Subject: Portable drawing robot for the desk

Hello,

We are a small maker of teaching robots and sell through specialist dealers. Art and computing teachers ask them for a drawing robot that can be carried from room to room. We want a portable desktop SCARA arm that draws with an ordinary pen, and expect to sell 150 a year.

It should cover an A4 sheet lying crosswise inside a 10 mm margin (277 x 190 mm), and also draw on a closed notebook 10 mm thick. We need 150 mm/s, and lines meant to meet should do so within 0.3 mm. The pen is a steel ballpoint, 9.5 mm across and 136 mm long; allow 30 g. Pupils should be able to lead the pen by hand to teach it a line, and the robot must see marks already on the sheet.

On the desk it may take 260 x 240 mm, not counting the arm's reach. Folded, with its pen in, it must go into our bag of 400 x 300 x 220 mm. With its drawing mat it may weigh 4 kg, and it is carried in one hand. It must not tip over at full reach, and nothing may drop on fingers when the power fails.

It works indoors at up to 35 °C. Reckon with 20 W on average and two hours from its own battery. Our dealers look after 14.4 V packs, so please keep that voltage. They also stock 19 V, 90 W adapters with a 5.5 x 2.1 mm plug.

A dealer should be able to change the battery or the pen holder with hex keys, without calibrating the arm again.

We must be able to build it for 1,200 euros, assembly included. Money for tooling is short.

Kind regards,
Product manager

## Design

**1. What the sheet, the bag and the hand ask for**

I measure from the shoulder axis, x forward. With the drawn area at x = 100 to 290 mm, its far corners lie √(290² + 138.5²) = 321 mm out. That sets the reach. The worst load is the arm stretched out level. The upper links (0.34 kg at 70 mm), the forearms (0.26 kg at 240 mm) and the head with its pen (0.14 kg at 340 mm) give 1.3 N m by estimate. I size for 1.4 N m.

**2. Two motors on one axis, and a closed loop of links**

A serial arm with a motor at the elbow has fewer joints. But a 109 g motor at 160 mm adds 0.17 N m to the lifting load, and its leads must cross the shoulder. I keep both motors in the shoulder housing: two driven upper links of 160 mm, two free forearms of 170 mm, and the pen where the forearms meet.

Shoulders set side by side, say 80 mm apart, would fold to 2 x (40 + 159 + 20) = 438 mm, too wide for the bag. On one axis the fold is 359 mm. Reach is 327 mm. The links run in two planes 1.5 mm apart, so they pass each other.

**3. One tilt axis lifts, follows and folds**

A small actuator in the head could lift the pen, but it would do nothing for packing. Folded level, the arm and base are 306 mm deep, and the bag has 300. So the whole shoulder housing tilts, up to 60° back.

- Three degrees lift the pen by 5.3 mm at x = 100. It follows down by 2 mm, which leaves 3.3 mm.
- A 10 mm notebook needs about 6° at the near edge, and 9° with the pen lifted. The controller allows 10° with the arm unfolded.
- The housing's lower edge swings on √(36² + 34.8²) = 50.1 mm under an axis 51 mm high. The chamfered bottom panels make that possible.

**4. Holding the arm up when the power goes**

The gear motor gives 0.66 N m. Through 16 and 42 teeth that is 1.73 N m, or 1.55 after losses. This would carry 1.4 N m, but hot and at the battery's expense. A torsion spring therefore takes 0.75 N m with the arm level and leaves 0.65. Its 2.2 mm wire sees 32 x 750 / (π x 2.2³) = 717 MPa, and somewhat more for curvature.

The motor's brake holds 0.84 x 42/16 = 2.2 N m at the joint. On a pitch radius of 20 mm that is 110 N, so the tight strand, set to 60, takes 60 + 110 / 2 = 115. The belt is made for 120; the brake's highest torque has to be confirmed.

Battery and tilt motor sit about 130 mm behind the axis and act as the counterweight.

**5. Shoulders that a pupil can push**

Each flat brushless motor gives 0.17 N m. One belt from 14 to 56 teeth makes 0.68, taken as 0.65. With the arm tilted 10°, gravity asks at most 1.4 x sin 10° = 0.24 N m. A 20:1 gearbox would give more torque, but the rotor would feel 25 times heavier to the hand.

The left link sits on a hollow spindle and the right link on a shaft through it. The cover's bearing and the carrier's are 28 mm apart, so the arm loads each with 1.4 / 0.028 = 50 N. Thin bearings suffice: a 6700 bears some 400 N.

**6. No play where it would show**

At the far corners the forearms stand only 25° apart, and opposite play in the two sides shows up to 1 / sin 12.7° = 4.5 times sideways. So each elbow and the tip have two flanged bearings under a wave spring of about 50 N. At the tip two such bearings, 0.5 mm apart, set the links' thickness of 6.5 mm; the elbows' eyes get a 0.4 mm land for theirs. Aluminium 6061 is stiff enough: 1 N at the end bends a slotted forearm by less than 0.04 mm (170³ / (3 x 69,000 x 641)), and the pen floats 2 mm.

**7. The pen stands on the joint**

A pen beside the tip joint would swing as the forearm turns. I pass it through the joint's hollow pivot, so the head's angle doesn't move it. It rides on two 3 mm shafts in ball bushings, 2 mm each way, and a light spring presses it down. A magnet and a sensor report touch. The camera looks down 32 mm from the pen. Two dowels locate the pen holder; their holes are 0.03 mm over size.

**8. One cable out, two loops behind**

A single 5.5 mm cable serves the head. It plugs in at both ends and is clipped round the elbow, where it bends on 20 mm when folded; it must be rated for that, under four times its thickness. Motor leads cross the tilt axis in two tied U-shaped loops. Sockets whose pins differ take different plugs, so a dealer can't swap those. The three motors' leads are alike, and so are the six encoders': each needs a label at its plug with the name of its socket, and the board the same names printed beside the sockets; neither is drawn yet.

**9. Made without moulds**

A housing mould at an assumed 9,000 euros would add 60 euros to each of the first 150 robots. So the plastic is printed.

- Side plates, floor, cover, carrier and links: 6061, milled and anodised, with bearing seats masked. The side plates' 6 mm takes a 4.3 mm bearing seat and leaves a lip.
- Hubs, spindles, pulleys, pillars: turned; teeth milled.
- Motor plates and bracket: laser-cut 5052; only the bracket is bent.
- Housing, box, handle, head, clips: PA12, powder-printed; dowel and bushing holes reamed.
- Feet, bumper, foam pad, mat, grilles and strike plate: laser-cut.
- Balance spring and pen spring: wound from wire. Circuit boards: etched and soldered.
- Bought: motors, bearings, belts, springs for preload, magnets, fan, camera, battery, charger, plugs, screws.

**10. Order of assembly**

1. Label the motors' and encoders' leads, which can't be told apart once the housing is closed. Build the shoulder drive and upper links on the cover. Pull each motor outward with 30 N and tighten it from below.
2. Lower the drive into the housing; add bottom panels, tilt pulley, spring and hubs.
3. Fit battery, charger and controller to the floor.
4. Add the right side plate, housing and tilt motor; pull the motor back with 120 N, which sets each strand of the belt to 60 N.
5. Add the left plate with the housing tipped back, where the spring is slack.
6. Tie the leads; close the box; fit feet and handle.
7. Join elbows and tip; add head, pen holder, pen and cable.

**11. Check against the brief**

- A4 inside 10 mm: met at all four corners; 6 mm of reach to spare.
- 10 mm notebook: met; the pen leans 6° at the near edge.
- 150 mm/s: met; at 180°/s per shoulder the slowest place, a far corner, gives 220.
- Lines within 0.3 mm: to be tested. The rotor encoders don't see the belts' play, which has to be worked out: 0.3 mm at a far corner is 0.025 mm on the shoulder pulley.
- Pen: met; the seat is 9.8 mm across.
- Led by hand: to be tested for friction.
- Seeing marks: the camera is there; recognition to be tested.
- Desk space: met, 231 x 217 mm over handle and locking knob, and 231 mm deep at most while the housing tilts.
- Bag: met, 359 x 262 x about 195 mm.
- Mass: 3.30 kg with the mat, estimated; met on that figure.
- Carried in one hand: to be tested. The handle locks upright. At three times the robot's weight, 91 N over a hand 90 mm wide, its bar sees 45.6 x 82 / 135 = 28 MPa, against some 45 for PA12. I expect the robot to hang about 11° nose down.
- Tipping: about 1.5 times safe by estimate; to be tested.
- Power failure: met for the tilt, 2.2 N m against about 0.7 at most. Not met at the shoulders: they have no brake, and shorted windings only damp them. An arm raised unfolded would sink sideways onto its stops. Before the robot goes to schools, each shoulder motor needs a spring-applied brake, tested in place; only 1.5 mm is free under the motors, so the housing must make room for it and still clear the table as it tilts. Its current and price have to be worked out. The model has neither these brakes nor the room for them.
- 35 °C: a fan and two vents cool the housing; to be tested. The closed box has no fan, and its heat must be calculated.
- Two hours: 14.4 x 3.5 = 50 Wh lasts 2.5 h new and 2.0 h at 80% capacity; to be tested. Cells of 2.8 Ah would give 40 Wh / 20 W = 2.0 h, with no reserve for ageing. The 3.5 Ah cells are of the same size and must also give 10 A. They cost more and charge longer, and the two shoulder brakes, if held off with 1.1 W each like the tilt's, would cut this to 2.3 h and 1.8 h. The latter is a miss: the pack must then be replaced at 88%.
- 14.4 V and the adapter's plug: met. Its 90 W: missed with all motors at peak (72 W) while charging (16.8 W), once electronics and losses are added; the controller must then limit the motors.
- Dealer service: met for the battery (lid, controller board and cradle: ten screws, and the board's plugs). The pen holder takes two screws, once the pen's set screw is loose and the pen is out, but that the calibration holds isn't shown: limits from its dowel holes to the pen's seat, in printed parts, have to be set and tested. A shoulder belt is worse: the drive must come out of the housing.
- 1,200 euros: not costed; parts, shoulder brakes and assembly need pricing before release. Printed plastic, flat laser-cut parts and standard bearings serve it.

design.py (build123d, millimetres) builds the pieces and their assembly, and ends with product, the parts list, where each made piece names the folder of its shop programs. Its other words: bodies: what moves as one, the first standing still; joins: how the copies of a body hold; joints: a tree, each at 0 in the pose drawn; after: joints that move first; stops: copies that meet at the end of a range; loops: pins that close a linkage; couples: gears, screws, belts and cables; springs: their two ends; cables: drawn only; order: each copy with the way it comes from, and how far; show: about six seconds of the product at work; beside: lies by the product; in_place: wound, tied or threaded where it sits; yearly: how many are made in a year; spec: the ratings, loads, sizes and flows of such a product; drives: what moves each axis; tools: tool points with their payload; tolerances: datums, sizes and fits that matter, by piece. Part 1 of 4:

FILE: design.py
"""Portable five-bar (parallel SCARA) drawing arm: coaxial shoulders in a tilting housing, battery box behind, pen and camera at the tip."""
from math import acos, asin, atan2, cos, degrees, hypot, pi, radians, sin, sqrt

from build123d import *


# ---- Threads: pitch, tap drill and clearance hole (ISO 273); heat-set inserts: length
PITCH = {2: 0.4, 2.5: 0.45, 3: 0.5, 4: 0.7}
TAP_DRILL = {2: 1.6, 2.5: 2.05, 3: 2.5, 4: 3.3}
CLEARANCE = {2: 2.4, 2.5: 2.9, 3: 3.4}
SINK = 2.24  # ISO 10642 head, in thread diameters
INSERT_LENGTH = {2: 3, 2.5: 4, 3: 5, 6: 8}
EDGE = 0.5  # chamfer on plates and links
LEAD = 0.3  # lead-in on seats and pilots
BREAK = 0.3  # chamfer on the rims of slots, recesses and openings
SLIP, SLIDE = 0.03, 0.01  # a pilot or a bonded shaft is this much under its hole; a journal or an outer ring that slides in
PRESS, LIGHT_PRESS = 0.02, 0.01  # a hole is this much under its pin or outer ring; the smallest bearings, and inner rings

# ---- Ball bearings: bore, outside, width, flange across, flange thick
F6700, F6704, F6705, F6706 = (10, 15, 4, 16.5, 0.8), (20, 27, 4, 28.5, 0.8), (25, 32, 4, 34, 1), (30, 37, 4, 39, 1)
B6705 = (25, 32, 4, 0, 0)
LM3LUU, BUSHING_PLAY = (3, 7, 19), 0.005  # linear ball bushing: bore, outside, length; its play on an h6 shaft

# ---- Belts and pulleys of 3 mm pitch: HTD 3M at the shoulders, GT3 3MGT at the tilt
BELT_PITCH, BELT_WIDTH, BELT_BACK, PITCH_LINE = 3, 6, 1.25, 0.38
HTD, GT = (0.95, 1.3, 9, 0.3), (0.87, 1.17, 14, 0.25)  # grooves: root radius, depth, flank angle, tip radius
TOOTH_FACE, FLANGE_T = 7, 1
MOTOR_TEETH, SHOULDER_TEETH, TILT_MOTOR_TEETH, TILT_TEETH, IDLER_TEETH = 14, 56, 16, 42, 20
MOTOR_SHAFT, TILT_SHAFT, SHAFT_FLAT = 5, 6, 0.5
PINION_FLANGE, PINION_HUB, TILT_PINION_FLANGE, TILT_PINION_HUB, PINION_HUB_LENGTH = 16, 12, 18, 13, 7.5

# ---- Base: x forward from the tilt axis, z from the table
AXIS_Z, EAR_R, REAR = 51, 22, -169
HALF_WIDTH, PLATE_T = 100, 6
INNER = HALF_WIDTH - PLATE_T
FOOT_T, FOOT_LENGTH, FOOT_X = 1, 14, (-158, 13)
BOX_TOP, BOX_FRONT, NOTCH_Z = 65, -58, 37
PLATE_CORNER, PLATE_REAR_CORNER = 2, 4
EAR_OPENING = 29
FLOOR_Z, FLOOR_T, FLOOR_FRONT = 3, 6, -30
FLOOR_TOP = FLOOR_Z + FLOOR_T
BOX_WALL, BOX_BOSS, BOX_BOSS_LENGTH, SEAM = 3, 9, 10, 0.3
FLOOR_REAR = REAR + BOX_WALL + SEAM
FLOOR_SCREWS = [(x, FLOOR_Z + FLOOR_T / 2) for x in (-159, -109, -59)]
FLOOR_THREAD, FLOOR_DRILL = 7.5, 9.5
BACK_SCREWS = [(-163.5, 25.5), (-163.5, 51)]
LID_SCREWS = [(-143, 59), (-100, 47)]
FRONT_SCREWS = [(-63, 52)]
SIDE_SCREWS = FLOOR_SCREWS + BACK_SCREWS + LID_SCREWS + FRONT_SCREWS
LID_REAR, LID_FRONT, LID_RIBS = -162, -60, (-55, 0, 70)
FRONT_WALL_X = -68  # set back for the shoulder boss when folded
LOBE_NOTCH = (-32, 22)  # in shelf and lid, where the lobe of the folded right link passes
FRONT_FEET = [(-64, -60), (-64, 60)]
BELT_GATE, LEAD_GATE = ((-INNER, -82), (FLOOR_TOP, 35)), ((86, INNER), (FLOOR_TOP, 19))
LEAD_PORT_Y, LEAD_PORT_Z, LEAD_PORT = (-33, 30), 24, (18, 10)
SADDLE_Y, SADDLE, SADDLE_TUNNEL, TIE, BUNDLE_D = (-47, 44), (7, 6, 3), (3, 1.4), (2.5, 1), 5  # for cable ties on the box and on the housing
LEAD_Z, LOOP_LEG = -6, 16  # the leads on the housing's rear wall, and the straight part of their loop
LID_SOCKET = (-153.5, 47.5)
INLET, INLET_THREAD, SWITCH, SWITCH_D, SWITCH_HOLE = (-112, 20), (8, 1), (-145, 21.5), 16, 16.2
MAT_X, MAT_SIZE, MAT_T = 43, (300, 334), 2

# ---- Inside the box
BATTERY, BATTERY_AT, POCKET_DEPTH, POCKET_R = (67, 74, 19), (-128, 35.5), 4, 5.5
BATTERY_POCKET = (BATTERY[0] + 0.6, BATTERY[1] + 0.6)
BATTERY_Z = FLOOR_TOP - POCKET_DEPTH
LIGHTENING = [((-117, -47), (84, 40)), ((-45, 0), (24, 176))]
PLATE_POCKET, PLATE_POCKET_DEPTH = ((-155, -85), (13, 40)), 3.5
PAD, PAD_T, PAD_SQUEEZED = (24, 60), 3, 2
CRADLE_WIDTH, CRADLE_WALL, CRADLE_SCREW_Y = 24, 3, 45
CRADLE_SCREWS = [(BATTERY_AT[0], BATTERY_AT[1] + s * CRADLE_SCREW_Y) for s in (-1, 1)]
CHARGER, CHARGER_AT, CHARGER_SCREW_Y = (20, 56, 4), (-81, 27), 24
CHARGER_SCREWS = [(CHARGER_AT[0], CHARGER_AT[1] + s * CHARGER_SCREW_Y) for s in (-1, 1)]
BOARD_T, BOARD_CORNER, STANDOFF = 1.6, 1, 25
CONTROLLER, CONTROLLER_AT, CONTROLLER_HOLE = (80, 104), (-123, 38.5), 3.2
CONTROLLER_HOLES = [(-35, -47), (-35, 41), (35, -47), (35, 47)]  # the second stands in, clear of the floor's edge screw
STANDOFFS = [(CONTROLLER_AT[0] + x, CONTROLLER_AT[1] + y) for x, y in CONTROLLER_HOLES]
CONTROLLER_Z, SOCKET_PITCH = FLOOR_TOP + STANDOFF, {"NV": 5, "VH": 3.96, "XH": 2.5, "XA": 2.5, "PH": 2}  # JST
CONTROLLER_SOCKETS = {"battery": (-26, 42.5), "charger": (-15, 42.5), "inlet": (-4, 42.5), "switch": (12.5, 42.5), "head": (-30.5, 17.5),
                      "left motor": (33, 22), "right motor": (33, -2), "tilt motor": (33, -26), "brake": (-4, 3),
                      "left rotor": (17.5, -40.5), "right rotor": (2, -40.5), "tilt rotor": (-13.5, -40.5),
                      "left encoder": (22, -47), "right encoder": (6, -47), "tilt encoder": (-10, -47), "fan": (-24, -47)}

# ---- Tilt drive
TILT_MOTOR, TILT_MOTOR_D, TILT_MOTOR_LENGTH, TILT_MOTOR_FACE = (-131, 31), 42, 46, -75
TILT_MOTOR_PILOT, TILT_MOTOR_CIRCLE, TILT_SHAFT_LENGTH, BRAKE_D, BRAKE_LENGTH = 22, 35, 18, 36, 14
BRACKET_T, BRACKET_WIDTH, BRACKET_HEIGHT, BRACKET_FOOT = 2.5, 44, 43, 18.5
BRACKET_NUTS, CLINCH_HOLE, TENSION = [(-13, -13), (13, -13)], 4.2, 6
BRACKET_SCREWS = [(TILT_MOTOR[0] + x, TILT_MOTOR_FACE + y) for x, y in BRACKET_NUTS]
IDLERS, IDLER_D, IDLER_FLANGE, IDLER_PIN = [(-22.5, 28), (5, 20.5)], 18, 20, (4, 16)  # a plain roller on the belt's back, a toothed wheel inside it
IDLER_BORE, IDLER_SLEEVE = IDLER_PIN[0] - LIGHT_PRESS, 6.6  # an m6 pin in the bores of the idler's bearings
HUB_Y, HUB_FLANGE, HUB_LENGTH, PULLEY_FLANGE_T = 92.5, 43, 6.8, 2
HUB_LAND, HUB_SHOULDER = 27.5, INNER - HUB_Y  # the inner ring is pressed up to it; the outer ring slides in its ear
SHIM = (EAR_OPENING, B6705[1] - 0.2, 0.3)  # under the outer ring, chosen in steps of 0.1 to take up the end play of the housing
EAR_SEAT, EAR_SEAT_DEPTH = B6705[1] + SLIDE, B6705[2] + SHIM[2]
HUB_PILOT, HUB_PILOT_LENGTH, HUB_BORE, HUB_MOUTH, HUB_MOUTH_DEPTH = 8, 12, 4.5, 7, 4
HUB_SCREWS, HUB_COUNTERBORE, HUB_SEAT = [(8, 0), (0, 8), (-8, 0)], 6.2, 3
TILT_BELT_Y = -HUB_Y + TOOTH_FACE / 2
TILT_RANGE = 60
STOP_PIN, BUFFER_D, BUFFER_NOSE, LUG_HEIGHT = (5, 21.5), 7, 1, 4.5
SPRING_WIRE, SPRING_R, SPRING_TURNS, SPRING_PITCH, SPRING_LEG = 2.2, 18, 3, 2.5, 23  # 0.75 N m at 750 MPa with the arm level
SPRING_WIND_UP = 64  # all but slack when the housing is tipped back to its stop
SPRING_WELL_R, SPRING_WELL_DEPTH, SPRING_PLAY = 21, 2.5, 0.4  # its first coil lies in a well in the housing's wall

# ---- Housing: from the point where tilt and shoulder axes cross
HOUSING_X, HOUSING_Y, HOUSING_TOP, HOUSING_BOTTOM, HOUSING_WALL, HOUSING_CORNER = 36, 82, 28, -34, 2.5, 4
RECESS_D, RECESS_WALL, RECESS_TOP = 60, 2, -3
RAMP_Y, RAMP_FOOT, RAMP_TOP = 25, 20, -12
FRONT_WINDOW, REAR_WINDOW = ((-54, -38), (-33, -16)), ((18, 34), (-10, 22))
FRONT_POCKET, FRONT_NOTCH, FRONT_POCKET_DEPTH = ((-36, 18), (-5, 14)), ((-38, -36), (1.5, 5.5)), 1.2
STRIKE_TOP, STRIKE_T = 11, 1  # a steel plate in that pocket; both run on behind the folded head
REAR_SLOT = ((-40, -28), (-10, 0))
TRUNNION_D, TRUNNION_PAD, TRUNNION_PAD_Y = 44, 27, 76
TRUNNION_Y = HUB_Y - TOOTH_FACE - PULLEY_FLANGE_T
BOSS_D, BOSS_HEIGHT = 7.5, 8
PANEL_T, PANEL_CHAMFER, PANEL_SCREWS = 3, 2.5, [(-25, 73), (25, 32), (25, 73)]
COVER_T = 5
COVER_TOP = HOUSING_TOP + COVER_T
CORNER_SCREWS = [(-31.5, 77.5), (31.5, -77.5)]
VENT_AT, VENT_PITCH, GRILLE_SIZE, GRILLE_T, GRILLE_FIELD, GRILLE_SLOT, GRILLE_SLOTS = (-16.5, -62.5), 30, 39, 2, 22, 2, 7
VENT_D, FAN, FAN_T, FAN_PITCH = 23, 25, 10, 20
GRILLE_HOLES = [(i * VENT_PITCH / 2, j * VENT_PITCH / 2) for i, j in ((-1, -1), (-1, 1), (1, -1), (1, 1))]
VENTS = [VENT_AT, (-VENT_AT[0], -VENT_AT[1])]
VENT_WALL_SCREWS = [(s * (VENT_AT[0] + x), s * (VENT_AT[1] + y)) for s in (1, -1) for x, y in GRILLE_HOLES[:3]]
VENT_COVER_SCREWS = [(s * (VENT_AT[0] + x), s * (VENT_AT[1] + y)) for s in (1, -1) for x, y in GRILLE_HOLES[3:]]
FAN_SCREWS = [(VENT_AT[0] + s * FAN_PITCH / 2, VENT_AT[1] - s * FAN_PITCH / 2) for s in (-1, 1)]
PILLARS = [(-29, 22), (29, -22), (-29, -22), (29, 22), (-24, 58)]  # the first two locate the carrier

# ---- Shoulder drive
PILLAR_D, PILLAR_SPIGOT, PILLAR_SPIGOT_LENGTH, PILLAR_SEAT, PILLAR_LOOSE = 8, 5, 1.2, 1.5, 5.3
PILLAR_THREAD, PILLAR_DRILL = 8.5, 10
CARRIER_Z, CARRIER_T, CARRIER_LOBE, CARRIER_END = -2, 4, 4.2, 18.5
CARRIER_TOP = CARRIER_Z + CARRIER_T
MOTOR_DISTANCE, MOTOR_ANGLES = 53.2, (-79, 101)
MOTOR_SLIDE, MOTOR_ENTRY, PINION_SLOT = 1, 5, 17  # a motor slides each way to tension its belt; it goes in this much nearer, where its pulley passes the belt
MOTOR_PLATE_R, MOTOR_PLATE_T, MOTOR_EARS, MOTOR_EAR_R = 17.5, 2.5, [(-12, -22), (12, -22)], 4.5
MOTOR_Z = CARRIER_Z - MOTOR_PLATE_T
MOTOR_D, MOTOR_LENGTH, MOTOR_BASE, MOTOR_PILOT, MOTOR_CIRCLE, MOTOR_SHAFT_LENGTH = 40, 28, 6, 10, 25, 25
UPPER_TEETH_Z, LOWER_TEETH_Z, SPINDLE_FLANGE = 15.5, 6.5, 56
RING_MAGNET, RING_MAGNET_SEAT, END_MAGNET, END_MAGNET_SEAT = (32, 44, 2.5), 31.9, (6, 2.5), 6.1
SPINDLE_SCREW_R, SPINDLE_THREAD, SPINDLE_DRILL = 12.3, 6, 7.5
SPINDLE_SOCKET, SPINDLE_CLEARANCE, LINK_RECESS, LINK_RECESS_DEPTH = 1.5, 17.2, 32, 2
INNER_FLANGE, INNER_FLANGE_T, INNER_SCREW_R, INNER_LAND = 28, 2.5, 10, 12
INNER_END_GAP, INNER_THREAD, INNER_DRILL, SPACER_BORE, COLLAR_GAP = 1, 8.5, 11, 10.1, 0.3
FLANGE_FLOAT, SLIDING_SEAT = 0.4, 5  # the upper bearing's outer ring slides in the outer spindle, and its flange stands clear
SPINDLE_SPRING, SLEEVE_BORE, SLEEVE_D = (12.6, 14.8), 12.5, 14.9  # a wave spring on a sleeve preloads the two outer rings with 16 N
KEY, KEY_LENGTH, KEY_DEPTH, KEYWAY_TO, KEY_Z = 3, 8, 1.8, 6.4, 8.5  # DIN 6885 for a 10 mm shaft, the hub's keyway JS9
PULLEY_HOLE, PULLEY_HOLE_R, PULLEY_HOLE_ANGLES = 10, 16, (175, 235, 295)
END_SCREW_HEAD, END_SCREW_FLATS, END_SCREW_COLLAR, END_SCREW_LENGTH, END_SCREW_RELIEF = 5.8, 10, 1.5, 7, (3, 1.3)
STOP_R, STOP_D, STOP_LENGTH, STOP_GROOVE, STOP_DEPTH, STOP_OUT, OVERRUN = 25, 4, 10, 7.5, 3.5, 4, 2  # pins in buffer sleeves, which run in arc grooves
COVER_STOP_ANGLE, CARRIER_STOP_R, CARRIER_STOP_ANGLE, CARRIER_STOP_OUT = 235, 19, 0, 6
ENCODER_X, ENCODER_WIDTH, ENCODER_HOLES, ENCODER_SOCKET_X = (-2.5, 21), 18, [(8, -6), (8, 6)], 17.5
ENCODER_HOLE, ENCODER_THREAD, ENCODER_DRILL = 2.2, 3.1, 3.9
OUTER_ENCODER, INNER_ENCODER_ANGLE, INNER_ENCODER_Z, TILT_ENCODER = (24.5, 115), 135, -10.6, (25, 232)
CAP_X, CAP_WIDTH, CAP_BOTTOM, CAP_WALL, CAP_EAR_T, CAP_EARS = (-9.5, 24), 23, -15.5, 1.8, 4, [(4, -16), (4, 16)]
LEAD_NOTCH = 8

# ---- Links
UPPER_LINK, FOREARM, LINK_T, LINK_GAP, LINK_R, BOSS_R = 160, 170, 6.5, 1.5, 20, 31
LOWER_PLANE = COVER_TOP + 1
UPPER_PLANE = LOWER_PLANE + LINK_T + LINK_GAP
LOBE_TIP, LOBE_R, LOBE_ROOT = (13, -37), 3, 3.5
SLOT_WIDTH, SLOT_ROW, SLOTS, SHORT_SLOTS = 6, 7.5, [(33, 83), (90, 140)], [(33, 72), (98, 140)]
PILOT, PILOT_LENGTH, PILOT_DEPTH = 6, 2, 2.5
ELBOW_SCREW_R, BLIND_THREAD, BLIND_DRILL = 6.5, 4.4, 5.4
ELBOW_LAND, CAP_T, LAND_T = 22, 2.8, 0.3
EYE_LAND, EYE_DROP = 30, 0.4  # a land under each elbow's eye keeps the rings of its two bearings apart
ELBOW_SPRING, TIP_SPRING, SPRING_GAP = (20.3, 23.5), (25.3, 28.6), 0.7  # wave springs that preload the bearing pairs with 50 N, and their fitted height
TIP_BORE, TIP_LAND, RING_T = 20, 27.5, 4.3
TIP_SOCKET, TIP_WAIST, TIP_WAIST_TOP, TIP_SCREW_R, TIP_THREAD, TIP_DRILL = 4, 16, 5, 10.2, 6, 7.5
TIP_RISE = LINK_GAP - F6705[4]
HEAD_SCREW_R, HEAD_SCREW_ANGLES, HEAD_DOWEL_ANGLES, DOWEL_D = 16.3, (60, 180, 300), (90, 270), 3

# ---- Pose and ranges
HALF_OPEN, HALF_FOLDED = 8, 84.5
SHOULDER_IN, SHOULDER_OUT = -30, 124
ELBOW = (UPPER_LINK * cos(radians(HALF_OPEN)), UPPER_LINK * sin(radians(HALF_OPEN)))
FOREARM_ANGLE = degrees(asin(ELBOW[1] / FOREARM))
TIP_X = ELBOW[0] + FOREARM * cos(radians(FOREARM_ANGLE))
HEAD_ANGLE = -69.5  # against the right forearm: the head faces forward when the arm is folded

# ---- Head: from the pen's axis at the underside of the right forearm, x toward the camera
HEAD_HALF, HEAD_REAR, HEAD_FACE, HEAD_NOSE, HEAD_SLAB, HEAD_DROP, HEAD_BLEND = 21, -35, -27, 47, 11, 49, 15
HEAD_PEN_HOLE, HEAD_SCREW_SEAT, HEAD_CHAMFER, HEAD_COVE = 12, 7, 2, 7
HEAD_SIDE_HOLES, HEAD_SIDE_HOLE = [(-31, -24), (-31, -33)], (1.5, 3)
HEAD_PLATE_X, HEAD_PLATE_HALF, HEAD_PLATE_T, HEAD_PLATE_CORNER = (8, 51), 23, 4.5, 4
HEAD_SOCKET_X, HEAD_PLATE_SCREWS, HEAD_WELL = 29, [(29, -17), (29, 17)], 18
CAMERA_X, CAMERA_BOARD, CAMERA_SCREWS, LENS_D, LENS_DROP = 32, (24, 32), [(32, -13), (32, 13)], 20, 17
CAMERA_STRIP = (6, 22, 3)
BUMPER_T, BUMPER_HALF, BUMPER_Z, BUMPER_HEIGHT = 3, 22, -7.5, 6
CATCH_MAGNET, CATCH_MAGNETS = (10, 5), [(-11.2, -27), (11.2, -27)]  # one north, one south out; 4 N on the strike plate together
WIRE_WAY, WIRE_X, WIRE_Y, WIRE_DUCT, WIRE_POCKET = 4, -31, 10, 6, (12, (-26, -14))
TOOL_Z, TOOL_SCREW_Y, TOOL_DOWEL_Y, TOOL_SCREW_SEAT, TOOL_DOWEL_DEPTH = -37, 8, 14.5, 3.5, 4.5
SENSOR_BOARD, SENSOR_Z, SENSOR_SOCKET_Z, SENSOR_WINDOW = (38, 22), -39, -27, 9
FRAME_BACK = HEAD_FACE + BOARD_T
FRAME_Z, FRAME_HALF, FRAME_GAP, FRAME_FACE, FRAME_CHEEK, FRAME_LEDGE, LEDGE_T = (-51, -19), 17.5, 13, -20, -8, -10, 3
BLOCK_X, BLOCK_T, BLOCK_SCREWS = (-22, -7), 4, [(-13, -6), (-13, 6)]
FRAME_MIDDLE = sum(FRAME_Z) / 2
ROD_X, ROD_Y, ROD_D, ROD_LOOSE = -14.5, 7, LM3LUU[0], 3.2  # the second rod is bonded in loose holes, where the carriage lines it up
PEN_FLOAT = 2  # each way: on the mat the carriage stands in the middle of its stroke
JAW_X, JAW_HALF, JAW_Z, PEN_SCREW_Z = (-9.5, 12), 12, (-50, -20), -39
PEN_SPRING, PEN_SPRING_WIRE, PEN_SPRING_FITTED, PEN_SPRING_FREE, PEN_SPRING_COILS = 4, 0.3, 12, 15, 10  # with the carriage's weight 0.5 to 1 N on the pen
PEN_MAGNET, PEN_MAGNET_Z = (4, 2), SENSOR_Z - PEN_FLOAT - 1.5  # always below the sensor, whose signal rises over the whole stroke
PEN_GRIP, PEN_BARREL, PEN_LENGTH = 9.5, 9, 136

# ---- Head cable and its clips, along and across their links
CABLE_D, CABLE_GRIP, CLIP_HEIGHT = 5.5, 0.5, 8
CHANNEL_WIDTH, CHANNEL_HEIGHT = CABLE_D + 0.3, CABLE_D + 0.15
CLAMP, CLAMP_SCREWS, CLAMP_LINE, CLAMP_TURRET = ((-6, 35), (10, 26)), [(10, 14), (30, 14)], 21, (13, 4)
CLAMP_SLIT = 5  # the cable is pushed in through it from the side
SKEW_CLIP, SKEW_CLIP_SCREWS, SKEW_CLIP_ANGLE = ((85, 119), (7, 18)), [(89.5, 12.5), (114.5, 12.5)], -32
BRIDGE_CLIP, BRIDGE_CLIP_SCREWS = ((137.5, 146.5), (-15, 17)), [(142, -10.5), (142, 12.5)]
BRIDGE_BEND, BRIDGE_BEND_R, BRIDGE_EXIT = (135.5, 18), 22, 30  # the bridge's channel curves, and starts the cable's turn round the elbow
FOREARM_CLIP, FOREARM_CLIP_SCREWS = ((73.5, 96.5), (-19.5, -3.5)), [(78, -7.5), (92, -7.5)]
FOREARM_CHANNEL, FOREARM_CHANNEL_ANGLE = (sum(FOREARM_CLIP[0]) / 2, -14), 6  # slanted, so that the turn is wider with the arm folded
SOCKET_THREAD, PLUG_D, PLUG_LENGTH = (8, 0.75), 10, 25
STRAP_AT, STRAP_D, STRAP_WIDTH, STRAP_T, TAG_D = (-92, 31, 112), 26, 19, 2.5, 17

# ---- Handle
PIVOT, BAR, BAR_SIZE, LEG_SAG, LEG_WIDTH, LEG_T, HANDLE_GAP = (-76, 53), (-174.5, 38), 11, 4, 12, 8, 0.5
HANDLE_HUB, HANDLE_WEB, PIVOT_CAP, PIVOT_SHOULDER, PIVOT_HEAD, HANDLE_RANGE = 17, 4.5, 13, (6, 5), (10, 2), 104
LEG_RIBS, RIB_START, RIB_PITCH, RIB_GROOVE = 20, 20, 2, 1
HANDLE_STOP_R, HANDLE_STOP_D, HANDLE_STOP_OUT, HANDLE_GROOVE, HANDLE_GROOVE_DEPTH = 7, 3, 3, 3.4, 3.3
HANDLE_STOP = (PIVOT[0], PIVOT[1] - HANDLE_STOP_R)
LOCK_R, LOCK_TAB, LOCK_ANGLE = 18, 15, 100  # a plunger in the left leg locks the handle stowed, and upright for carrying
LOCK_THREAD, LOCK_PIN, LOCK_HOLE, LOCK_STROKE, LOCK_HEAD, LOCK_KNOB = 6, 4, 4.2, 4, (8, 4), (12, 10)

X, Y, Z = (1, 0, 0), (0, 1, 0), (0, 0, 1)
BACK, RIGHT, DOWN = (-1, 0, 0), (0, -1, 0), (0, 0, -1)
STANDING, HANGING = (Align.CENTER, Align.CENTER, Align.MIN), (Align.CENTER, Align.CENTER, Align.MAX)
CUT = Mode.SUBTRACT


# ---------------------------------------------------------------- places, sketches and features

def polar(r, angle, about=(0, 0)):
    return (about[0] + r * cos(radians(angle)), about[1] + r * sin(radians(angle)))


def circle_of(r, count, start=0, about=(0, 0)):
    return [polar(r, start + k * 360 / count, about) for k in range(count)]


def turned_by(points, angle, to=(0, 0)):
    return [polar(hypot(x, y), degrees(atan2(y, x)) + angle, to) for x, y in points]


def facing(point, way):
    """The place on a face that looks along way."""
    return Plane(point, z_dir=way).location


def on_z(points, z, way=Z):
    return [facing((x, y, z), way) for x, y in points]


def on_y(points, y, way):
    return [facing((x, y, z), way) for x, z in points]


def on_both_sides(points, y):
    return on_y(points, -y, RIGHT) + on_y(points, y, Y)


def pitch_radius(teeth):
    return teeth * BELT_PITCH / (2 * pi)


def tip_radius(teeth):
    return pitch_radius(teeth) - PITCH_LINE


def block(xs, ys, zs, mode=Mode.ADD):
    with Locations((sum(xs) / 2, sum(ys) / 2, sum(zs) / 2)):
        Box(*(abs(b - a) for a, b in (xs, ys, zs)), mode=mode)


def boss(d, length, places, mode=Mode.ADD):
    """Cylinders that run from each place into its face."""
    with Locations(*places):
        Cylinder(d / 2, length, align=HANGING, mode=mode)


def drill(d, depth, places):
    boss(d, depth, places, CUT)


def chamfer_mouth(d, size, places):
    with Locations(*places):
        Cone(d / 2, d / 2 + size, size, align=HANGING, mode=CUT)


def seat(d, depth, places):
    """A fitted bore with its lead-in."""
    drill(d, depth, places)
    chamfer_mouth(d, LEAD, places)


def tap(m, depth, places, drilled=None):
    drill(m, depth, places)
    if drilled:
        drill(TAP_DRILL[m], drilled, places)


def countersink(m, depth, places):
    drill(CLEARANCE[m], depth, places)
    chamfer_mouth(CLEARANCE[m], (SINK * m - CLEARANCE[m]) / 2, places)


def insert_hole(m, places, spare=2):
    drill(m + 1, INSERT_LENGTH[m] + spare, places)


def break_edges(part, size=EDGE):
    """Chamfers the outline of a plate on both faces."""
    faces = part.faces().filter_by(Plane.XY).sort_by(Axis.Z)
    chamfer(faces[0].outer_wire().edges() + faces[-1].outer_wire().edges(), size)


def break_rims(part):
    """Chamfers the edges that the last cut has left in a plate's faces."""
    rims = part.edges(Select.LAST).filter_by(Plane.XY).group_by(Axis.Z)
    chamfer(rims[0] + rims[-1], BREAK)


def outline(points, plane=Plane.XY):
    with BuildSketch(plane) as sketch:
        with BuildLine():
            Polyline(*points, close=True)
        make_face()
    return sketch.sketch


def half_section(points):
    """(radius, z) corners of a turned piece."""
    return outline(points, Plane.XZ)


def rounded_rectangle(xs, ys, r, z=0):
    with BuildSketch(Plane.XY.offset(z)) as sketch:
        with Locations((sum(xs) / 2, sum(ys) / 2)):
            RectangleRounded(xs[1] - xs[0], ys[1] - ys[0], r)
    return sketch.sketch


def around(size, centre=0):
    return (centre - size / 2, centre + size / 2)


def wrapped(wheels, grow=0, z=0):
    """What a band encloses that runs anticlockwise round circles (x, y, r); a negative r is a roller on its back."""
    wheels = [(x, y, r + grow) for x, y, r in wheels]
    pairs = list(zip(wheels, wheels[1:] + wheels[:1]))
    normals = [degrees(atan2(b[1] - a[1], b[0] - a[0]) - acos((a[2] - b[2]) / hypot(b[0] - a[0], b[1] - a[1]))) for a, b in pairs]
    with BuildSketch(Plane.XY.offset(z)) as sketch:
        with BuildLine():
            for k, (a, b) in enumerate(pairs):
                sweep = (normals[k] - normals[k - 1]) % 360 - 360 * (a[2] < 0)
                ThreePointArc(*(polar(a[2], normals[k] - f * sweep, a) for f in (1, 0.5, 0)))
                Line(polar(a[2], normals[k], a), polar(b[2], normals[k], b))
        make_face()
    return sketch.sketch


def arc_groove(r, angles, width, z=0):
    with BuildSketch(Plane.XY.offset(z)) as sketch:
        SlotArc(Edge.make_three_point_arc(*(polar(r, a) for a in (angles[0], sum(angles) / 2, angles[1]))), width)
    return sketch.sketch


def groove_flank(teeth, groove):
    """One flank of the groove that opens toward +x: from the tip circle, the ends of its rounding, of its straight and of its half of the root."""
    tip, (root_r, depth, angle, tip_r) = tip_radius(teeth), groove
    root, normal, way = Vector(tip - depth + root_r, 0), Vector(*polar(1, 90 + angle)), Vector(*polar(1, angle))
    near = root + normal * (root_r + tip_r)
    centre = near + way * (sqrt((tip - tip_r) ** 2 - near.dot(normal) ** 2) - near.dot(way))
    return [(p.X, p.Y) for p in (centre.normalized() * tip, centre - normal * tip_r, root + normal * root_r, root - Vector(root_r, 0))]


def toothed_rim(teeth, groove, z):
    """The teeth of a pulley, as a ring that reaches into its core."""
    *flank, bottom = groove_flank(teeth, groove)
    corners = [(x, -y) for x, y in flank] + [bottom] + flank[::-1]
    with BuildLine() as tooth:
        RadiusArc(corners[0], corners[1], -groove[3])
        Line(corners[1], corners[2])
        ThreePointArc(*corners[2:5])
        Line(corners[4], corners[5])
        RadiusArc(corners[5], corners[6], -groove[3])
        RadiusArc(corners[6], turned_by(corners, 360 / teeth)[0], -tip_radius(teeth))
    with BuildSketch(Plane.XY.offset(z)) as sketch:
        make_face([Rot(0, 0, k * 360 / teeth) * edge for k in range(teeth) for edge in tooth.edges()])
        Circle(core_radius(teeth) - 0.5, mode=CUT)
    return sketch.sketch


def core_radius(teeth):
    return tip_radius(teeth) - HTD[1] - 0.5


def saddle_places(x, z, way):
    return [Plane((x, y, z), x_dir=Vector(Z).cross(Vector(way)), z_dir=way).location for y in SADDLE_Y]


def saddles(places):
    """Bridges that a cable tie passes under."""
    with Locations(*places):
        Box(*SADDLE, align=STANDING)
        Box(SADDLE_TUNNEL[0], SADDLE[1], SADDLE_TUNNEL[1], align=STANDING, mode=CUT)


# ---------------------------------------------------------------- base

def side_plate_outline():
    with BuildSketch() as sketch:
        with BuildLine():
            Polyline((-EAR_R, AXIS_Z), (-EAR_R, NOTCH_Z), (BOX_FRONT, NOTCH_Z), (BOX_FRONT, BOX_TOP), (REAR, BOX_TOP), (REAR, FOOT_T), (EAR_R, FOOT_T), (EAR_R, AXIS_Z))
            ThreePointArc((EAR_R, AXIS_Z), (0, AXIS_Z + EAR_R), (-EAR_R, AXIS_Z))
        make_face()
        fillet([v for v in sketch.vertices() if (v.X, v.Y) == (REAR, BOX_TOP)], PLATE_REAR_CORNER)
        fillet([v for v in sketch.vertices() if v.Y == FOOT_T or (v.X, v.Y) == (BOX_FRONT, BOX_TOP)], PLATE_CORNER)
        fillet([v for v in sketch.vertices() if v.Y == NOTCH_Z], PLATE_CORNER + 1)
    return sketch.sketch


def side_plate():
    """What both side plates share; the inner face is z = 0."""
    with BuildPart() as plate:
        extrude(side_plate_outline(), PLATE_T, dir=Z)
        break_edges(plate)
        countersink(3, PLATE_T, on_z(SIDE_SCREWS, PLATE_T))
        drill(EAR_OPENING, PLATE_T, on_z([(0, AXIS_Z)], PLATE_T))
        chamfer_mouth(EAR_OPENING, BREAK, on_z([(0, AXIS_Z)], PLATE_T))
        seat(EAR_SEAT, EAR_SEAT_DEPTH, on_z([(0, AXIS_Z)], 0, DOWN))
        tap(4, PLATE_T, on_z([PIVOT], PLATE_T))
        drill(HANDLE_STOP_D - PRESS, PLATE_T, on_z([HANDLE_STOP], PLATE_T))
    return plate.part


def make_right_side_plate():
    with BuildPart() as plate:
        add(side_plate())
        drill(IDLER_PIN[0] - PRESS, PLATE_T, on_z(IDLERS, PLATE_T))
        extrude(rounded_rectangle(*PLATE_POCKET, POCKET_R), PLATE_POCKET_DEPTH, mode=CUT)
        chamfer(plate.edges(Select.LAST).group_by(Axis.Z)[0], BREAK)
    return plate.part


TILT_ENCODER_AT = polar(*TILT_ENCODER, (0, AXIS_Z))
TILT_ENCODER_SCREWS = turned_by(ENCODER_HOLES, TILT_ENCODER[1], TILT_ENCODER_AT)
LOCK_HOLES = [polar(LOCK_R, -90 - angle, PIVOT) for angle in (0, LOCK_ANGLE)]


def make_left_side_plate():
    """Carries the tilt stop, the tilt encoder, the inlet and the switch, and locks the handle; its inner face is z = 0, its outer one below."""
    with BuildPart() as plate:
        add(side_plate())
        mirror(about=Plane.XY, mode=Mode.REPLACE)
        drill(IDLER_PIN[0] - PRESS, PLATE_T, on_z([STOP_PIN], 0))
        tap(2, ENCODER_THREAD, on_z(TILT_ENCODER_SCREWS, 0), ENCODER_DRILL)
        drill(INLET_THREAD[0], PLATE_T, on_z([INLET], 0))  # M8 x 1 for the inlet
        drill(SWITCH_HOLE, PLATE_T, on_z([SWITCH], 0))
        break_rims(plate)
        drill(LOCK_HOLE, PLATE_T, on_z(LOCK_HOLES, 0))
        chamfer_mouth(LOCK_HOLE, BREAK, on_z(LOCK_HOLES, -PLATE_T, DOWN))
    return plate.part


def floor_outline():
    return outline([(FLOOR_REAR, -INNER), (FLOOR_FRONT, -INNER), (FLOOR_FRONT, INNER), (FLOOR_REAR, INNER)])


FLOOR_TAPS = STANDOFFS + CRADLE_SCREWS + CHARGER_SCREWS
FLOOR_EDGE_TAPS = on_both_sides([(x, z - FLOOR_Z) for x, z in FLOOR_SCREWS], INNER)


def bracket_slots():
    """The motor bracket slides in these to tension the tilt belt."""
    with BuildSketch() as sketch:
        with Locations(*BRACKET_SCREWS):
            SlotCenterToCenter(TENSION, CLEARANCE[3])
    return sketch.sketch


def floor_pockets(z=0):
    return [rounded_rectangle(around(length, x), around(width, y), POCKET_R, z) for (x, y), (length, width) in [(BATTERY_AT, BATTERY_POCKET), *LIGHTENING]]


def make_floor_plate():
    with BuildPart() as plate:
        extrude(floor_outline(), FLOOR_T, dir=Z)
        for pocket in floor_pockets(FLOOR_T):
            extrude(pocket, -POCKET_DEPTH, mode=CUT)
        tap(3, FLOOR_THREAD, FLOOR_EDGE_TAPS, FLOOR_DRILL)
        tap(3, FLOOR_T, on_z(FLOOR_TAPS, FLOOR_T))
        drill(CLEARANCE[3], FLOOR_T, on_z(FRONT_FEET, FLOOR_T))
        extrude(bracket_slots(), FLOOR_T, mode=CUT)
    return plate.part


def side_lugs(points, reach):
    """Lugs with inserts at both ends of a box panel; reach(x, z) gives each one's extent."""
    for x, z in points:
        xs, zs = reach(x, z)
        for s in (-1, 1):
            block(xs, (s * INNER, s * (INNER - BOX_BOSS_LENGTH)), zs)
    insert_hole(3, on_both_sides(points, INNER), 3)


def make_box_back():
    low, edge = FLOOR_Z - 1, LID_REAR - SEAM
    with BuildPart() as back:
        section = [(REAR, low), (REAR + BOX_WALL, low), (REAR + BOX_WALL, BOX_TOP - 2 * BOX_WALL), (edge, BOX_TOP - BOX_WALL), (edge, BOX_TOP), (REAR, BOX_TOP)]
        extrude(outline(section, Plane.XZ), INNER, both=True)
        fillet(back.edges().filter_by(Axis.Y).group_by(Axis.Z)[-1].sort_by(Axis.X)[0], PLATE_REAR_CORNER)
        side_lugs(BACK_SCREWS, lambda x, z: ((REAR + 1, x + BOX_BOSS / 2), around(BOX_BOSS, z)))
    return back.part


BOX_SADDLES = saddle_places(FRONT_WALL_X + BOX_WALL, LEAD_PORT_Z, X)


def make_box_front():
    shelf, face = BOX_TOP - BOX_WALL, FRONT_WALL_X + BOX_WALL
    with BuildPart() as front:
        section = [(FRONT_WALL_X, FLOOR_TOP), (face, FLOOR_TOP), (face, shelf - BOX_WALL), (BOX_FRONT, shelf - BOX_WALL), (BOX_FRONT, BOX_TOP),
                   (LID_FRONT, BOX_TOP), (LID_FRONT, shelf), (FRONT_WALL_X, shelf)]
        extrude(outline(section, Plane.XZ), INNER, both=True)
        chamfer(front.edges().filter_by(Axis.Y).group_by(Axis.X)[-1], 1)
        side_lugs(FRONT_SCREWS, lambda x, z: ((face, x + BOX_BOSS / 2 - 0.5), (z - BOX_BOSS / 2, shelf - BOX_WALL)))
        feet = on_z(FRONT_FEET, FLOOR_TOP, DOWN)
        boss(BOX_BOSS, BOX_BOSS_LENGTH, feet)
        insert_hole(3, feet, 3)
        for ys, zs in (BELT_GATE, LEAD_GATE):
            block((FRONT_WALL_X, face), ys, zs, CUT)
        with BuildSketch(Plane.YZ.offset(FRONT_WALL_X)):
            with Locations(*[(y, LEAD_PORT_Z) for y in LEAD_PORT_Y]):
                SlotOverall(*LEAD_PORT)
        extrude(amount=BOX_WALL, mode=CUT)
        saddles(BOX_SADDLES)
        block((face, BOX_FRONT), LOBE_NOTCH, (shelf - BOX_WALL, BOX_TOP), CUT)
    return front.part


def make_box_lid():
    under = BOX_TOP - BOX_WALL
    with BuildPart() as lid:
        block((LID_REAR, LID_FRONT - SEAM), (-INNER, INNER), (under, BOX_TOP))
        for y in LID_RIBS:
            block((LID_REAR + 2, FRONT_WALL_X - 1), around(2, y), (under - 4, under))
        side_lugs(LID_SCREWS, lambda x, z: (around(BOX_BOSS, x), (z - BOX_BOSS / 2, BOX_TOP)))
        drill(SOCKET_THREAD[0] + 0.4, BOX_WALL, on_z([LID_SOCKET], BOX_TOP))
        block((FRONT_WALL_X + BOX_WALL - SEAM, LID_FRONT), LOBE_NOTCH, (under, BOX_TOP), CUT)
    return lid.part


def foot_outline():
    return rounded_rectangle(around(FOOT_LENGTH), around(PLATE_T - 2 * EDGE), 1)


def make_foot():
    with BuildPart() as foot:
        extrude(foot_outline(), FOOT_T)
    return foot.part


def mat_outline():
    return rounded_rectangle((0, MAT_SIZE[0]), around(MAT_SIZE[1]), 2)


def make_mat():
    with BuildPart() as mat:
        extrude(mat_outline(), MAT_T)
    return mat.part


def leg_line():
    end = Vector(BAR[0] - PIVOT[0], BAR[1] - PIVOT[1])
    return Edge.make_three_point_arc((0, 0), end / 2 + end.normalized().rotate(Axis.Z, 90) * LEG_SAG, end)


def leg_outline(y, tab):
    with BuildSketch(Plane.XZ.offset(-y)) as leg:
        SlotArc(leg_line(), LEG_WIDTH)
        Circle(HANDLE_HUB / 2)
        fillet([v for v in leg.vertices() if v.X < 0 and abs(hypot(v.X, v.Y) - HANDLE_HUB / 2) < 0.01], LEG_WIDTH)
        if tab:
            add(wrapped([(0, 0, HANDLE_HUB / 2), (0, -LOCK_R, LOCK_TAB / 2)]))
            fillet(leg.vertices().sort_by_distance((-HANDLE_HUB / 2, -HANDLE_HUB / 2))[0], LEG_WIDTH / 4)
    return leg.sketch


def make_handle():
    """One piece about its pivot: two sagging, ribbed legs and an eight-sided bar that lies against the back of the box."""
    line, pivot = leg_line(), [(0, 0)]
    end = line @ 1
    inside, outside = HALF_WIDTH + HANDLE_GAP, HALF_WIDTH + HANDLE_GAP + LEG_T
    play = degrees((HANDLE_GROOVE - HANDLE_STOP_D) / 2 / HANDLE_STOP_R)
    shares = [(RIB_START + k * RIB_PITCH) / line.length for k in range(LEG_RIBS)]
    ribs = [line @ share + (line % share).rotate(Axis.Z, -90) * LEG_WIDTH / 2 for share in shares]
    with BuildPart() as handle:
        with BuildSketch(Plane.XZ):
            with Locations(end):
                RegularPolygon(BAR_SIZE / 2, 8, major_radius=False, rotation=22.5)
        extrude(amount=inside, both=True)
        for side, way in ((-1, RIGHT), (1, Y)):
            extrude(leg_outline(side * inside, side > 0), LEG_T, dir=way)
            chamfer(handle.faces().sort_by(Axis((0, 0, 0), way))[-1].edges(), 1)
            boss(HANDLE_HUB - 1, HANDLE_GAP, on_y(pivot, side * inside, way))
            with BuildSketch(Plane.XZ.offset(-side * outside)):  # the ring round the end of the bar
                with Locations(end):
                    Circle(LEG_WIDTH / 2 - 1.4)
                    Circle(LEG_WIDTH / 2 - 2, mode=CUT)
            extrude(amount=-0.5, dir=way, mode=CUT)
            # a groove for the stop pin, and its way in
            face = Plane.XZ.offset(-side * HALF_WIDTH)
            extrude(face * arc_groove(HANDLE_STOP_R, (-95, -90 + HANDLE_RANGE - play), HANDLE_GROOVE), HANDLE_GROOVE_DEPTH, dir=way, mode=CUT)
            block((0, HANDLE_HUB / 2), (side * HALF_WIDTH, side * (HALF_WIDTH + HANDLE_GROOVE_DEPTH)), around(HANDLE_GROOVE, -HANDLE_STOP_R - 0.1), CUT)
        drill(PIVOT_SHOULDER[0] + 0.3, LEG_T + HANDLE_GAP, on_both_sides(pivot, outside))
        drill(PIVOT_CAP, outside - HALF_WIDTH - HANDLE_WEB, on_both_sides(pivot, outside))
        drill(RIB_GROOVE, LEG_T, on_both_sides([(p.X, p.Y) for p in ribs], outside))
        insert_hole(LOCK_THREAD, on_y([(0, -LOCK_R)], outside, Y), 0)
    return handle.part


def make_pivot_cap():
    """Stuck over the head of the pivot screw with silicone, so that it can be prised off; its face is z = 0."""
    height = HANDLE_GAP + LEG_T - PIVOT_SHOULDER[1]
    with BuildPart() as cap:
        Cylinder(PIVOT_CAP / 2 - 0.3, height - 0.3, align=HANGING)
        chamfer(cap.edges().sort_by(Axis.Z)[-1], 0.4)
        drill(PIVOT_HEAD[0] + 0.3, PIVOT_HEAD[1] - 0.3, [facing((0, 0, 0.3 - height), DOWN)])
    return cap.part


def make_battery_cradle():
    """A bridge over the battery and its pad, standing on the floor."""
    half, top = BATTERY_POCKET[1] / 2, BATTERY[2] + PAD_SQUEEZED - POCKET_DEPTH
    toe = CRADLE_SCREW_Y + 4.5
    with BuildPart() as cradle:
        section = [(0, top), (half, top), (half, 0), (toe, 0), (toe, CRADLE_WALL), (half + CRADLE_WALL, CRADLE_WALL), (half + CRADLE_WALL, top + CRADLE_WALL), (0, top + CRADLE_WALL)]
        extrude(outline(section, Plane.YZ), CRADLE_WIDTH / 2, both=True)
        drill(CLEARANCE[3], CRADLE_WALL, on_z([(0, CRADLE_SCREW_Y)], CRADLE_WALL))
        mirror(about=Plane.XZ)
    return cradle.part


def pad_outline():
    return rounded_rectangle(around(PAD[0]), around(PAD[1]), 2)


def make_battery_pad():
    """Self-adhesive foam under the cradle, which squeezes it by a third."""
    with BuildPart() as pad:
        extrude(pad_outline(), PAD_T)
    return pad.part


BRACKET_AXIS, BRACKET_BORE = TILT_MOTOR[1] - FLOOR_TOP, TILT_MOTOR_PILOT + 0.3
BRACKET_HOLES = circle_of(TILT_MOTOR_CIRCLE / 2, 4, 45, (0, BRACKET_AXIS))


def make_motor_bracket():
    """Bent sheet; the motor's face is y = 0, the floor z = 0."""
    t = BRACKET_T
    with BuildPart() as bracket:
        section = [(0, 0), (0, BRACKET_HEIGHT), (-t, BRACKET_HEIGHT), (-t, t), (-BRACKET_FOOT, t), (-BRACKET_FOOT, 0)]
        extrude(outline(section, Plane.YZ), BRACKET_WIDTH / 2, both=True)
        for corner, r in ((0, 2 * t), (t, t)):
            fillet([e for e in bracket.edges().filter_by(Axis.X) if (e.center() - Vector(0, -corner, corner)).length < 0.01], r)
        drill(BRACKET_BORE, t, on_y([(0, BRACKET_AXIS)], 0, Y))
        drill(CLEARANCE[3], t, on_y(BRACKET_HOLES, 0, Y))
        drill(CLINCH_HOLE, t, on_z(BRACKET_NUTS, t))
    return bracket.part

# ---------------------------------------------------------------- tilt axis

def make_tilt_hub():
    """Journal of the housing; its flange, at z = 0, is also the outer flange of the tilt pulley."""
    pilot, journal = (HUB_PILOT - SLIP) / 2, (B6705[0] + LIGHT_PRESS) / 2
    with BuildPart() as hub:
        revolve(half_section([(HUB_BORE / 2, -HUB_PILOT_LENGTH), (pilot - LEAD, -HUB_PILOT_LENGTH), (pilot, LEAD - HUB_PILOT_LENGTH), (pilot, 0), (HUB_FLANGE / 2, 0),
                              (HUB_FLANGE / 2, FLANGE_T), (HUB_LAND / 2, FLANGE_T), (HUB_LAND / 2, HUB_SHOULDER), (journal, HUB_SHOULDER),
                              (journal, HUB_LENGTH - EDGE), (journal - EDGE, HUB_LENGTH), (HUB_BORE / 2, HUB_LENGTH)]), Axis.Z)
        drill(HUB_MOUTH, HUB_MOUTH_DEPTH, on_z([(0, 0)], HUB_LENGTH))
        drill(CLEARANCE[3], HUB_LENGTH, on_z(HUB_SCREWS, HUB_LENGTH))
        drill(HUB_COUNTERBORE, HUB_LENGTH - HUB_SEAT, on_z(HUB_SCREWS, HUB_LENGTH))
    return hub.part


def make_tilt_pulley():
    top = PULLEY_FLANGE_T + TOOTH_FACE
    with BuildPart() as pulley:
        Cylinder(HUB_FLANGE / 2, PULLEY_FLANGE_T, align=STANDING)
        Cylinder(core_radius(TILT_TEETH), top, align=STANDING)
        extrude(toothed_rim(TILT_TEETH, GT, PULLEY_FLANGE_T), TOOTH_FACE, dir=Z)
        seat(HUB_PILOT, top, on_z([(0, 0)], top))
        drill(CLEARANCE[3], top, on_z(HUB_SCREWS, top))
    return pulley.part


STOP_RADIUS = hypot(STOP_PIN[0], STOP_PIN[1] - AXIS_Z)
STOP_ANGLE = degrees(atan2(STOP_PIN[1] - AXIS_Z, STOP_PIN[0])) % 360
STOP_TOUCH = 2 * degrees(asin(BUFFER_D / 2 / STOP_RADIUS)) + OVERRUN
LUG_ANGLES = (STOP_ANGLE + STOP_TOUCH, STOP_ANGLE - STOP_TOUCH - TILT_RANGE)
LEG_OFFSET = degrees(acos((SPRING_R + (SPRING_WIRE + BUFFER_D) / 2) / STOP_RADIUS))
SPRING_START = LUG_ANGLES[1] + LEG_OFFSET
SPRING_WRAP = 360 * SPRING_TURNS + STOP_ANGLE - LEG_OFFSET - SPRING_START


def make_balance_spring():
    """Torsion spring on the left trunnion, between a lug of the housing and the stop pin."""
    with BuildPart() as spring:
        with BuildLine() as path:
            coil = Helix(SPRING_PITCH, SPRING_PITCH * SPRING_WRAP / 360, SPRING_R, lefthand=True)
            start = coil @ 0 + Vector(0, SPRING_LEG)
            Line(start, coil @ 0)
            Line(coil @ 1, coil @ 1 + Vector(*polar(SPRING_LEG, -90 - SPRING_WRAP)))
        with BuildSketch(Plane(start, z_dir=RIGHT)):
            Circle(SPRING_WIRE / 2)
        sweep(path=path.line, is_frenet=True)
    return spring.part


# ---------------------------------------------------------------- housing

HOUSING_TOP_SCREWS = CORNER_SCREWS + VENT_WALL_SCREWS
ALL_PANEL_SCREWS = PANEL_SCREWS + turned_by(PANEL_SCREWS, 180)
HOUSING_SADDLES = saddle_places(-HOUSING_X, LEAD_Z, BACK)


def housing_outline(inset=0, z=0):
    return rounded_rectangle(around(2 * (HOUSING_X - inset)), around(2 * (HOUSING_Y - inset)), HOUSING_CORNER - inset, z)


def ramp(side, grow=0):
    """Section of the slope that opens the recess to the front or the rear."""
    return outline([(side * (RAMP_FOOT - 2 * grow), HOUSING_BOTTOM), (side * HOUSING_X, HOUSING_BOTTOM), (side * HOUSING_X, RAMP_TOP + 2 * grow)], Plane.XZ)


def spring_well(y, grow=0):
    """Room for the balance spring's first coil, and for its leg out to the lug."""
    leg_end = turned_by([(SPRING_R, -SPRING_LEG)], SPRING_START)[0]
    return Plane.XZ.offset(-y) * wrapped([(0, 0, SPRING_WELL_R), (*leg_end, SPRING_WELL_R - SPRING_R)], grow)


def make_housing():
    height, inside = HOUSING_TOP - HOUSING_BOTTOM, HOUSING_X - HOUSING_WALL
    recess = [facing((0, 0, RECESS_TOP), Z)]
    with BuildPart() as housing:
        extrude(housing_outline(z=HOUSING_BOTTOM), height)
        extrude(housing_outline(HOUSING_WALL, HOUSING_BOTTOM), height, mode=CUT)
        # the round recess underneath, with a ramp to the front and one to the rear
        boss(RECESS_D + 2 * RECESS_WALL, RECESS_TOP - HOUSING_BOTTOM, recess)
        for side in (1, -1):
            extrude(ramp(side, HOUSING_WALL), RAMP_Y + HOUSING_WALL, both=True)
        # the wall is thickened behind the balance spring's well
        well_floor = HOUSING_Y - SPRING_WELL_DEPTH
        extrude(spring_well(HOUSING_Y - HOUSING_WALL, HOUSING_WALL), SPRING_WELL_DEPTH, dir=RIGHT)
        # bosses for the cover and the bottom panels
        boss(BOSS_D, BOSS_HEIGHT, on_z(HOUSING_TOP_SCREWS, HOUSING_TOP))
        for x, y in ALL_PANEL_SCREWS:
            block((x, inside * x / abs(x)), around(BOSS_D - 1, y), (HOUSING_BOTTOM, HOUSING_BOTTOM + BOSS_HEIGHT))
        boss(BOSS_D + 0.5, BOSS_HEIGHT, on_z(ALL_PANEL_SCREWS, HOUSING_BOTTOM, DOWN))
        for side in (1, -1):
            extrude(ramp(side), RAMP_Y, both=True, mode=CUT)
        drill(RECESS_D, RECESS_TOP - HOUSING_BOTTOM, recess)
        insert_hole(2.5, on_z(HOUSING_TOP_SCREWS, HOUSING_TOP), 2.5)
        insert_hole(3, on_z(ALL_PANEL_SCREWS, HOUSING_BOTTOM, DOWN), 1.5)
        # trunnions: a face for the pulley on the right, a drum for spring and magnet on the left
        extrude(spring_well(well_floor), SPRING_WELL_DEPTH, dir=Y, mode=CUT)
        for y, way, d, root in ((-TRUNNION_Y, RIGHT, TRUNNION_D, HOUSING_Y), (HUB_Y, Y, RING_MAGNET[0] - 0.3, well_floor)):
            centre = on_y([(0, 0)], y, way)
            boss(d, abs(y) - root, centre)
            boss(TRUNNION_PAD, abs(y) - TRUNNION_PAD_Y, centre)
            seat(HUB_PILOT, abs(y) - TRUNNION_PAD_Y, centre)
            insert_hole(3, on_y(HUB_SCREWS, y, way), 1)
        boss(BUFFER_D, LUG_HEIGHT + SPRING_WELL_DEPTH, on_y([polar(STOP_RADIUS, a) for a in LUG_ANGLES], HOUSING_Y + LUG_HEIGHT, Y))  # tilt stops
        # windows, the pocket in the front, and the way for the encoder's lead
        for pocket in (FRONT_POCKET, FRONT_NOTCH):
            block((HOUSING_X - FRONT_POCKET_DEPTH, HOUSING_X), *pocket, CUT)
        block((inside, HOUSING_X), *FRONT_WINDOW, CUT)
        for window in (REAR_WINDOW, REAR_SLOT):
            block((-HOUSING_X, -inside), *window, CUT)
        with Locations(Pos(*polar(RECESS_D / 2 + RECESS_WALL / 2, INNER_ENCODER_ANGLE), RECESS_TOP) * Rot(0, 0, INNER_ENCODER_ANGLE)):
            Box(2 * RECESS_WALL, LEAD_NOTCH, LEAD_NOTCH, align=HANGING, mode=CUT)
        saddles(HOUSING_SADDLES)
    return housing.part


def strike_outline():
    """The housing's y and z as x and y, with a tab in the pocket's notch."""
    ((y0, y1), (z0, _)), ((tab, _), (low, high)) = FRONT_POCKET, FRONT_NOTCH
    with BuildSketch() as sketch:
        add(outline([(y1 - SEAM, z0 + SEAM), (y1 - SEAM, STRIKE_TOP), (y0 + SEAM, STRIKE_TOP), (y0 + SEAM, high - SEAM), (tab + SEAM, high - SEAM),
                     (tab + SEAM, low + SEAM), (y0 + SEAM, low + SEAM), (y0 + SEAM, z0 + SEAM)]))
        fillet(sketch.vertices(), EDGE)
    return sketch.sketch


def make_strike_plate():
    """The magnets in the head's back pull on it, and keep the arm folded."""
    with BuildPart() as plate:
        extrude(strike_outline(), STRIKE_T, dir=Z)
    return plate.part


def make_bottom_panel():
    """Closes one motor room; its inner face is z = 0."""
    with BuildPart() as panel:
        extrude(housing_outline(), -PANEL_T)
        chamfer(panel.faces().sort_by(Axis.Z)[0].edges(), PANEL_CHAMFER - 0.3)
        block(around(2 * HOUSING_X), (-HOUSING_Y, RAMP_Y), (-PANEL_T, 0), CUT)
        drill(RECESS_D, PANEL_T, on_z([(0, 0)], 0))
        drill(CLEARANCE[3], PANEL_T, on_z(PANEL_SCREWS, 0))
    return panel.part


OUTER_ENCODER_SCREWS = turned_by(ENCODER_HOLES, OUTER_ENCODER[1], polar(*OUTER_ENCODER))
COVER_STOP = polar(STOP_R, COVER_STOP_ANGLE)


def grille_recess(side):
    """The extent of a grille's recess, which runs out at a corner of the cover."""
    return [sorted((side * (c + GRILLE_SIZE / 2 + SEAM), side * (c - GRILLE_SIZE))) for c in VENT_AT]


def pillar_seats(z, way):
    seat(PILLAR_SPIGOT, PILLAR_SEAT, on_z(PILLARS[:2], z, way))
    drill(PILLAR_LOOSE, PILLAR_SEAT, on_z(PILLARS[2:], z, way))


def make_housing_cover():
    with BuildPart() as cover:
        extrude(housing_outline(), COVER_T)
        chamfer(cover.faces().sort_by(Axis.Z)[-1].edges(), EDGE)
        chamfer(cover.faces().sort_by(Axis.Z)[0].edges(), BREAK)
        for side in (1, -1):
            extrude(rounded_rectangle(*grille_recess(side), HOUSING_CORNER, COVER_T), -GRILLE_T, mode=CUT)
            rim = [(low - BREAK, high + BREAK) for low, high in grille_recess(side)]
            extrude(rounded_rectangle(*rim, HOUSING_CORNER + BREAK, COVER_T), BREAK, dir=DOWN, taper=45, mode=CUT)
        seat(F6706[1] - PRESS, COVER_T, on_z([(0, 0)], 0, DOWN))
        chamfer_mouth(F6706[1] - PRESS, BREAK, on_z([(0, 0)], COVER_T))
        drill(VENT_D, COVER_T, on_z(VENTS, COVER_T))
        break_rims(cover)
        countersink(2.5, COVER_T, on_z(CORNER_SCREWS + PILLARS, COVER_T))
        drill(CLEARANCE[2.5], COVER_T, on_z(VENT_WALL_SCREWS, COVER_T))
        tap(2.5, COVER_T, on_z(VENT_COVER_SCREWS, COVER_T))
        tap(2, COVER_T, on_z(FAN_SCREWS, COVER_T))
        pillar_seats(0, DOWN)
        tap(2, ENCODER_THREAD, on_z(OUTER_ENCODER_SCREWS, 0, DOWN), ENCODER_DRILL)
        drill(STOP_D - PRESS, COVER_T, on_z([COVER_STOP], COVER_T))
    return cover.part


def grille_slots():
    """Diagonal slots that fill a square."""
    with BuildSketch() as sketch:
        with Locations(Rot(0, 0, 45)):
            with GridLocations(0, 2 * GRILLE_SLOT, 1, GRILLE_SLOTS):
                Rectangle(2 * GRILLE_FIELD, GRILLE_SLOT)
        Rectangle(GRILLE_FIELD, GRILLE_FIELD, mode=Mode.INTERSECT)
        fillet(sketch.vertices(), 0.3)
    return sketch.sketch


def grille_outline():
    return rounded_rectangle(around(GRILLE_SIZE), around(GRILLE_SIZE), HOUSING_CORNER)


def make_vent_grille():
    with BuildPart() as grille:
        extrude(grille_outline(), GRILLE_T)
        extrude(grille_slots(), GRILLE_T, dir=Z, mode=CUT)
        countersink(2.5, GRILLE_T, on_z(GRILLE_HOLES, GRILLE_T))
    return grille.part


# ---------------------------------------------------------------- shoulder drive

MOTORS = [polar(MOTOR_DISTANCE, a) for a in MOTOR_ANGLES]
STATOR_SCREWS = circle_of(MOTOR_CIRCLE / 2, 4)
MOTOR_SCREWS = [p for a, at in zip(MOTOR_ANGLES, MOTORS) for p in turned_by(MOTOR_EARS, a, at)]
CAP_SCREWS = turned_by(CAP_EARS, INNER_ENCODER_ANGLE)
SPINDLE_TOP = LOWER_PLANE + SPINDLE_SOCKET
SPINDLE_SCREWS = circle_of(SPINDLE_SCREW_R, 4, 45)
INNER_SCREWS = circle_of(INNER_SCREW_R, 3)
FOOT_BEARING_TOP = CARRIER_TOP + F6700[4]
FOOT_BEARING_BOTTOM = FOOT_BEARING_TOP - F6700[2]
PULLEY_TOP = UPPER_TEETH_Z - F6700[4]
CARRIER_STOP = polar(CARRIER_STOP_R, CARRIER_STOP_ANGLE)
